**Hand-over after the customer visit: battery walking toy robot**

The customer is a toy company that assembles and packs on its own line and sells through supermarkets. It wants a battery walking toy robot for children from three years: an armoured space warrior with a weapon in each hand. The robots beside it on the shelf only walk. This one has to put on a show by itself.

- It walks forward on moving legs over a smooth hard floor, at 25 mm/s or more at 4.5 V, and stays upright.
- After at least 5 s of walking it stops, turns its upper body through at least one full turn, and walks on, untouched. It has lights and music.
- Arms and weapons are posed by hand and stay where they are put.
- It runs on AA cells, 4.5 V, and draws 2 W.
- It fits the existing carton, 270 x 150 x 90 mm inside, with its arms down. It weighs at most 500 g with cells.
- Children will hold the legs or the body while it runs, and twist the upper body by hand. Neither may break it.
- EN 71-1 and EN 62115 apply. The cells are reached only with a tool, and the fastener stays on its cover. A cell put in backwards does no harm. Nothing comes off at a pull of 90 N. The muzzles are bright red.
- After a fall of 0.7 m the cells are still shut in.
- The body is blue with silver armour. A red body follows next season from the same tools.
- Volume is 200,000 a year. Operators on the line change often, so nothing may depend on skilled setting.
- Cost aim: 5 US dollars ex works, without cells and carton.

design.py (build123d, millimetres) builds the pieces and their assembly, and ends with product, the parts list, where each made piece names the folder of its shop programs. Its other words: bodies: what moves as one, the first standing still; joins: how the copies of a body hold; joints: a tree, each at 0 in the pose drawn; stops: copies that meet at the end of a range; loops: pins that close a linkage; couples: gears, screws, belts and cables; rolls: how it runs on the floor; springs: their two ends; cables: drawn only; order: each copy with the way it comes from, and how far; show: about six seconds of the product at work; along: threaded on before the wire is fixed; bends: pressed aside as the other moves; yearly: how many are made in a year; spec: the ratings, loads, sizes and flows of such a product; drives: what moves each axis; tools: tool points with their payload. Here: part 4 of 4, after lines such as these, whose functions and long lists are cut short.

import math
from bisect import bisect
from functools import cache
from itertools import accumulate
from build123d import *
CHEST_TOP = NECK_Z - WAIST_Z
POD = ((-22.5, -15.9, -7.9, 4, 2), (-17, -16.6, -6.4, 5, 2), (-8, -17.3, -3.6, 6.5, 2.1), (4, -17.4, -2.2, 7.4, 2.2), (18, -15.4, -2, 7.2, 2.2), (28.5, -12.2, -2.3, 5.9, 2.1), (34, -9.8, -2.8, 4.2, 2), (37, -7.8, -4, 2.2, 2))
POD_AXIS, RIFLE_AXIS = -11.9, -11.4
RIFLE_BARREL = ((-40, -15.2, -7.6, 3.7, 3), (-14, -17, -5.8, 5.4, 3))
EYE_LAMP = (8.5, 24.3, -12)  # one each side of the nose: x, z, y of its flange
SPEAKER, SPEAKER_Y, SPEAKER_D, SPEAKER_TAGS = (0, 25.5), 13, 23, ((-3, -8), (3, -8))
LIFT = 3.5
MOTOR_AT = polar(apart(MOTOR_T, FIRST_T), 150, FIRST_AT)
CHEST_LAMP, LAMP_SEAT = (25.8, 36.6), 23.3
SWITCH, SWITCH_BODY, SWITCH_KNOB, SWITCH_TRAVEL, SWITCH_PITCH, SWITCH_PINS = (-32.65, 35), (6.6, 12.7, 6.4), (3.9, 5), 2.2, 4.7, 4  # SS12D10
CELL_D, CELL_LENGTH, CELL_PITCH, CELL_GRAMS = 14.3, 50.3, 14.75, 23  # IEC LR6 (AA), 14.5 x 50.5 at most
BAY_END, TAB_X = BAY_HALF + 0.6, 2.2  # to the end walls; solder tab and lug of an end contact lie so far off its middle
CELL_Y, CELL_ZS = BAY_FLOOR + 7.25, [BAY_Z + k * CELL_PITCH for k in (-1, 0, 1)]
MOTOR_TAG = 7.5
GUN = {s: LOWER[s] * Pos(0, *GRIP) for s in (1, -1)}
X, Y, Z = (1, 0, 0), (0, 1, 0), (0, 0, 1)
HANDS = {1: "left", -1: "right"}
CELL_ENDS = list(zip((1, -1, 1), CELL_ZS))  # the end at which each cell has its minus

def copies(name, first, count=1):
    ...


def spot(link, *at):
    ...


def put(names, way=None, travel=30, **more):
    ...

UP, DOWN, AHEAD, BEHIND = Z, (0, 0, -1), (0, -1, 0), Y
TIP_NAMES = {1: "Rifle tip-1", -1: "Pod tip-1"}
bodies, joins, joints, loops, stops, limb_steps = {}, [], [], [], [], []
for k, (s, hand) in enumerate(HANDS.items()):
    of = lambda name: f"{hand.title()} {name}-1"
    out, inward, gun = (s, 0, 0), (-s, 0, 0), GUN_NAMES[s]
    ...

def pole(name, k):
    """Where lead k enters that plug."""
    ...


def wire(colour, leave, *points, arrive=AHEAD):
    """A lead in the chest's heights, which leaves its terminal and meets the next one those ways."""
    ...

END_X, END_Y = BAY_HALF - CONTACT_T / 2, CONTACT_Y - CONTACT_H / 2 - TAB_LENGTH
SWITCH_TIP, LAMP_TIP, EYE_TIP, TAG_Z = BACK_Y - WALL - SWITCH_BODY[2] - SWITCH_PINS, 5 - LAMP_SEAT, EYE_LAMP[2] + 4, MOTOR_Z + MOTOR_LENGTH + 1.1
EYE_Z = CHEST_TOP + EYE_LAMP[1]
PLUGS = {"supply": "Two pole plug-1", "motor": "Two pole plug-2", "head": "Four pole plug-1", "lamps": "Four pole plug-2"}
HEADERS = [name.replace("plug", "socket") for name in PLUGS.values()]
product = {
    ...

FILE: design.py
    # One rail: three AA cells in series, 4.5 V, 0.45 A running and 1.5 A with the motor stalled. Switch and plugs bear 2 A; 26 AWG leads, all in the chest, so none crosses the waist.
    # Switch: in the plus lead, from the end contact to the supply plug J1; it cuts motor, lamps and sound. Both supply leads have a loop, so that the back comes off before they are unplugged.
    # Fuse: F1 on the board, self-resetting, holds 0.75 A; all loads lie behind it.
    # Motor: on the fused rail at J2, with a capacitor and the diode D1 across it. D1 takes its kick at switch-off, and trips the fuse if the supply is reversed.
    # Head, at J3 through the neck: the 8 ohm speaker on the bridge outputs of the voice chip U1 (2 to 5.5 V), whose recordings draw 0.1 W at most, and both eye lamps in parallel, 20 mA together.
    # Chest lamps, at J4: 10 mA each. Each lamp circuit has a resistor and an output of U1.
    "cables": [
        wire("red", AHEAD, (-END_X, END_Y, CELL_ZS[2] + TAB_X), (-25.6, 3.5, 39.1), (-30.5, 1.8, 36.5), (SWITCH[0], SWITCH_TIP, SWITCH[1]), arrive=BEHIND),
        wire("red", AHEAD, (SWITCH[0], SWITCH_TIP, SWITCH[1] + SWITCH_PITCH), (-30, -4, 39), (-22, -7.5, 37), (-15, 1, 38), (-13, 10, 34), (-12, 10, 26.5), (-15, 3, 23.5), (-15.5, -3, 25.5), (-11.5, -4, 30), (-8, -7.5, 31.3), pole("supply", 0)),
        wire("black", AHEAD, (END_X, END_Y, CELL_ZS[0] - TAB_X), (27.7, 6.5, 10), (28, 7, 19), (28.6, 9.5, 29), (24.5, 11.5, 36), (12, 12.8, 37), (-1, 12, 35), (-6, 8, 28), (-3, 4, 24), (-2, -2, 27), (-5.5, -7, 31.3), pole("supply", 1)),
        wire("red", AHEAD, (MOTOR_AT[0], MOTOR_AT[1] - MOTOR_TAG - 0.2, TAG_Z), (6.6, -10.8, 45), (1.6, -8.6, 40.1), (-5.2, -6.5, 37.5), pole("motor", 0)),
        wire("black", (-1, 0, 0), (MOTOR_AT[0] - 1, MOTOR_AT[1] + MOTOR_TAG, TAG_Z), (3, 7, TAG_Z), (-1, 3.5, 43), (-4, -2, 38.5), (-5.4, -8, 37.2), pole("motor", 1)),
        *(wire("white", AHEAD, (x, SPEAKER_Y - 3.4, CHEST_TOP + SPEAKER[1] + z), (-4.5 + 1.5 * k, 4.5 - k, CHEST_TOP + 15.5), (-6.8 + 1.3 * k, 2.5 - k, CHEST_TOP + 9), (-6.2 + 1.3 * k, 2, CHEST_TOP - 3), (-9.5 + 2 * k, -4, 43), pole("head", k))
          for k, (x, z) in enumerate(SPEAKER_TAGS)),
        *(wire(colour, BEHIND, (e * 1.25 - EYE_LAMP[0], EYE_TIP, EYE_Z), (e - 8, e / 2 - 3, EYE_Z - 5), (-6, e - 2.5, CHEST_TOP + 10), (e - 4.5, -2, CHEST_TOP - 3), (e - 4.5, -7, 43.2), pole("head", 2 + (e > 0)))
          for e, colour in ((-1, "yellow"), (1, "blue"))),
        *(wire(colour, BEHIND, (e * 1.25 + EYE_LAMP[0], EYE_TIP, EYE_Z), (e + 4, -3.5, EYE_Z + 2.5 + e), (e - 4, -3.5, EYE_Z + 2.5 + e), (e * 1.25 - EYE_LAMP[0], EYE_TIP, EYE_Z)) for e, colour in ((-1, "yellow"), (1, "blue"))),
        *(wire(colour, BEHIND, (CHEST_LAMP[0] + e * 1.25, LAMP_TIP, CHEST_LAMP[1]), (22.5 + e, e / 2 - 13.5, 37.7 + e / 2), (12 - e, -9.7, 41.8 + e / 2), pole("lamps", 2 + (e < 0))) for e, colour in ((1, "yellow"), (-1, "blue"))),
        *(wire(colour, BEHIND, (-CHEST_LAMP[0] - e * 1.25, LAMP_TIP, CHEST_LAMP[1]), (-22 - e, -12.5 + 1.2 * e, 37), (-12, -9.5 + 0.6 * e, 39.6), (-1, -8.8 + 0.6 * e, 41), pole("lamps", int(e > 0))) for e, colour in ((1, "yellow"), (-1, "blue"))),
    ],
    "rolls": {"along": AHEAD, "wheels": [[f"{hand} {end} roller", f"Tyre-{4 * k + 2 * j + 1}"] for k, hand in enumerate(HANDS.values()) for j, end in enumerate(("toe", "heel"))]},
    # One motor works legs and waist in turn: 1 mN m at 8000 rpm, 3 mN m at most, 90% a mesh. It is 48.3 : 1 to the shift gear, 124 : 1 to the crank
    # (64 rpm at that load, 91 on a smooth floor, where the feet push off with 0.09 g and the robot tips at 0.15) and 199 : 1 to the waist; the clutches limit both torques.
    "drives": [{"joint": "shift.turn", "by": ["Motor-1", "Motor shaft-1"], "rated": 0.035, "peak": 0.105, "speed": 990},
               {"joint": "waist", "by": ["Motor-1", "Motor shaft-1"], "rated": 0.05, "peak": 0.06, "speed": 240, "with": "shift.turn"}],
    "tools": [{"on": TIP_NAMES[s], "at": spot(GUN[s], 0, y, z), "payload_kg": 0} for s, y, z in ((1, RIFLE_AXIS, RIFLE_BARREL[0][0]), (-1, POD_AXIS, POD[0][0]))],
    "order": [
        *limb_steps,
        {"group": "crank", "steps": [put("Crankshaft-1"), put("Crown gear-1", (-1, 0, 0), 35)]},
        {"group": "frame", "steps": [put("Hip frame-2"), put(copies("Hip pin", 1, 2), X, 35), put("@crank", X, 35), put("Hip frame-1", X, 35)]},
        {"group": "walk shaft", "steps": [put("Walk shaft-1"), put("Clutch spring-2", DOWN, 35), put("Walk gear-1", DOWN, 30), put("Clutch disc-2", DOWN, 25)]},
        {"group": "shift", "steps": [put("Shift pin-1"), put("Shift gear-1", DOWN, 22)]},
        {"group": "clutch", "steps": [put("Clutch shaft-1"), put("Turn pinion-1", DOWN, 10), put("Clutch spring-1", UP, 15), put("Turn gear-1", UP, 10), put("Clutch disc-1", UP, 10)]},
        {"group": "motor", "steps": [put(["Motor-1", "Motor shaft-1"]), put("Motor pinion-1", DOWN, 10)]},
        {"group": "gearbox", "steps": [put("Gear case-1"), put(copies("Gear pin", 1, 2), UP), put("Waist post-1", DOWN, 12), put("Ramp gear-1", UP), put("@walk shaft", UP, 35), put("Leg pinion-1", DOWN, 10), put("@shift", UP), put("@clutch", UP),
                                       put("First gear-1", UP), put("Second gear-1", UP), put("Shift spring-1", UP), put("Gear case lid-1", UP), put(copies("Screw", 11, 3), UP), put("@motor", UP)]},
        {"group": "face", "steps": [put("Head front-1"), put("Visor-1", BEHIND), put(copies("LED", 3, 2), BEHIND), put("Crest-1", AHEAD)]},
        {"group": "head", "steps": [put("Head back-1"), put("Speaker-1", AHEAD), put("@face", AHEAD), put(copies("Screw", 9, 2), BEHIND, 40)]},
        {"group": "board", "steps": [put("Board-1"), put(HEADERS, BEHIND, 10)]},
        {"group": "breast", "steps": [put("Chest front-1"), put(["Left chest lens-1", "Right chest lens-1"], AHEAD, 10), put(copies("LED", 1, 2), BEHIND), put("@board", BEHIND), put(copies("Short screw", 9, 2), BEHIND), put(PLUGS["lamps"], BEHIND, 8)]},
        *({"group": f"contact {n}", "steps": [put(plate), put(f"Cell spring-{n}", (-s, 0, 0), 5)]} for n, ((s, _), plate) in enumerate(zip(CELL_ENDS, ("End contact-1", "Bridge contact-1", "Bridge contact-2")), 1)),
        {"group": "back", "steps": [put("Chest back-1"), put("Door nut-1", AHEAD), put(["Switch-1", "Switch slider-1"], AHEAD), *(put(f"@contact {n}", BEHIND, 25) for n in (1, 2, 3)), put("End contact-2", BEHIND, 25)]},
        put("@left leg"), put("@frame", (-1, 0, 0), 25), put("Crank-1", X, 10), put("@right leg", (-1, 0, 0), 25), put("Crank-2", (-1, 0, 0), 10), put("@gearbox", UP),
        put("Pelvis back-1", BEHIND, 50), put("Pelvis front-1", AHEAD, 50), put(copies("Screw", 1, 4), BEHIND, 55),
        put("@breast", AHEAD, 45), put(PLUGS["motor"], BEHIND, 8), put("@head", BEHIND, 40), put(PLUGS["head"], BEHIND, 8), put("@left arm", BEHIND, 30), put("@right arm", BEHIND, 30),
        put(PLUGS["supply"], BEHIND, 8), put("@back", BEHIND, 45), put(copies("Screw", 5, 4), BEHIND, 55),
        put(copies("Cell", 1, 3), BEHIND, 20), put("Battery door-1", path=[[-3, 0, 0], [0, 15, 0]]), put("Door screw-1", BEHIND, 15), put("Door clip-1", (-1, 0, 0), 6),
    ],
    "show": [
        {"light": True, "seconds": 0.3},
        {"move": {"stride": 1080, "roll": 110}, "seconds": 2.9, "steady": True},
        {"move": {"shift.slide": LIFT}, "seconds": 0.2},
        {"move": {"waist": 360}, "seconds": 1.5, "steady": True},
        {"move": {"shift.slide": 0}, "seconds": 0.2},
        {"move": {"left shoulder": -20, "right shoulder": 25, "left elbow": -40, "right elbow": 25}, "seconds": 1},
        {"move": {"left gun": 60, "right gun": -60}, "seconds": 0.7},
    ],
    "spec": {"size": [None, None, 266], "grams": 306 + 3 * CELL_GRAMS, "volts": 4.5, "watts": 2},
}
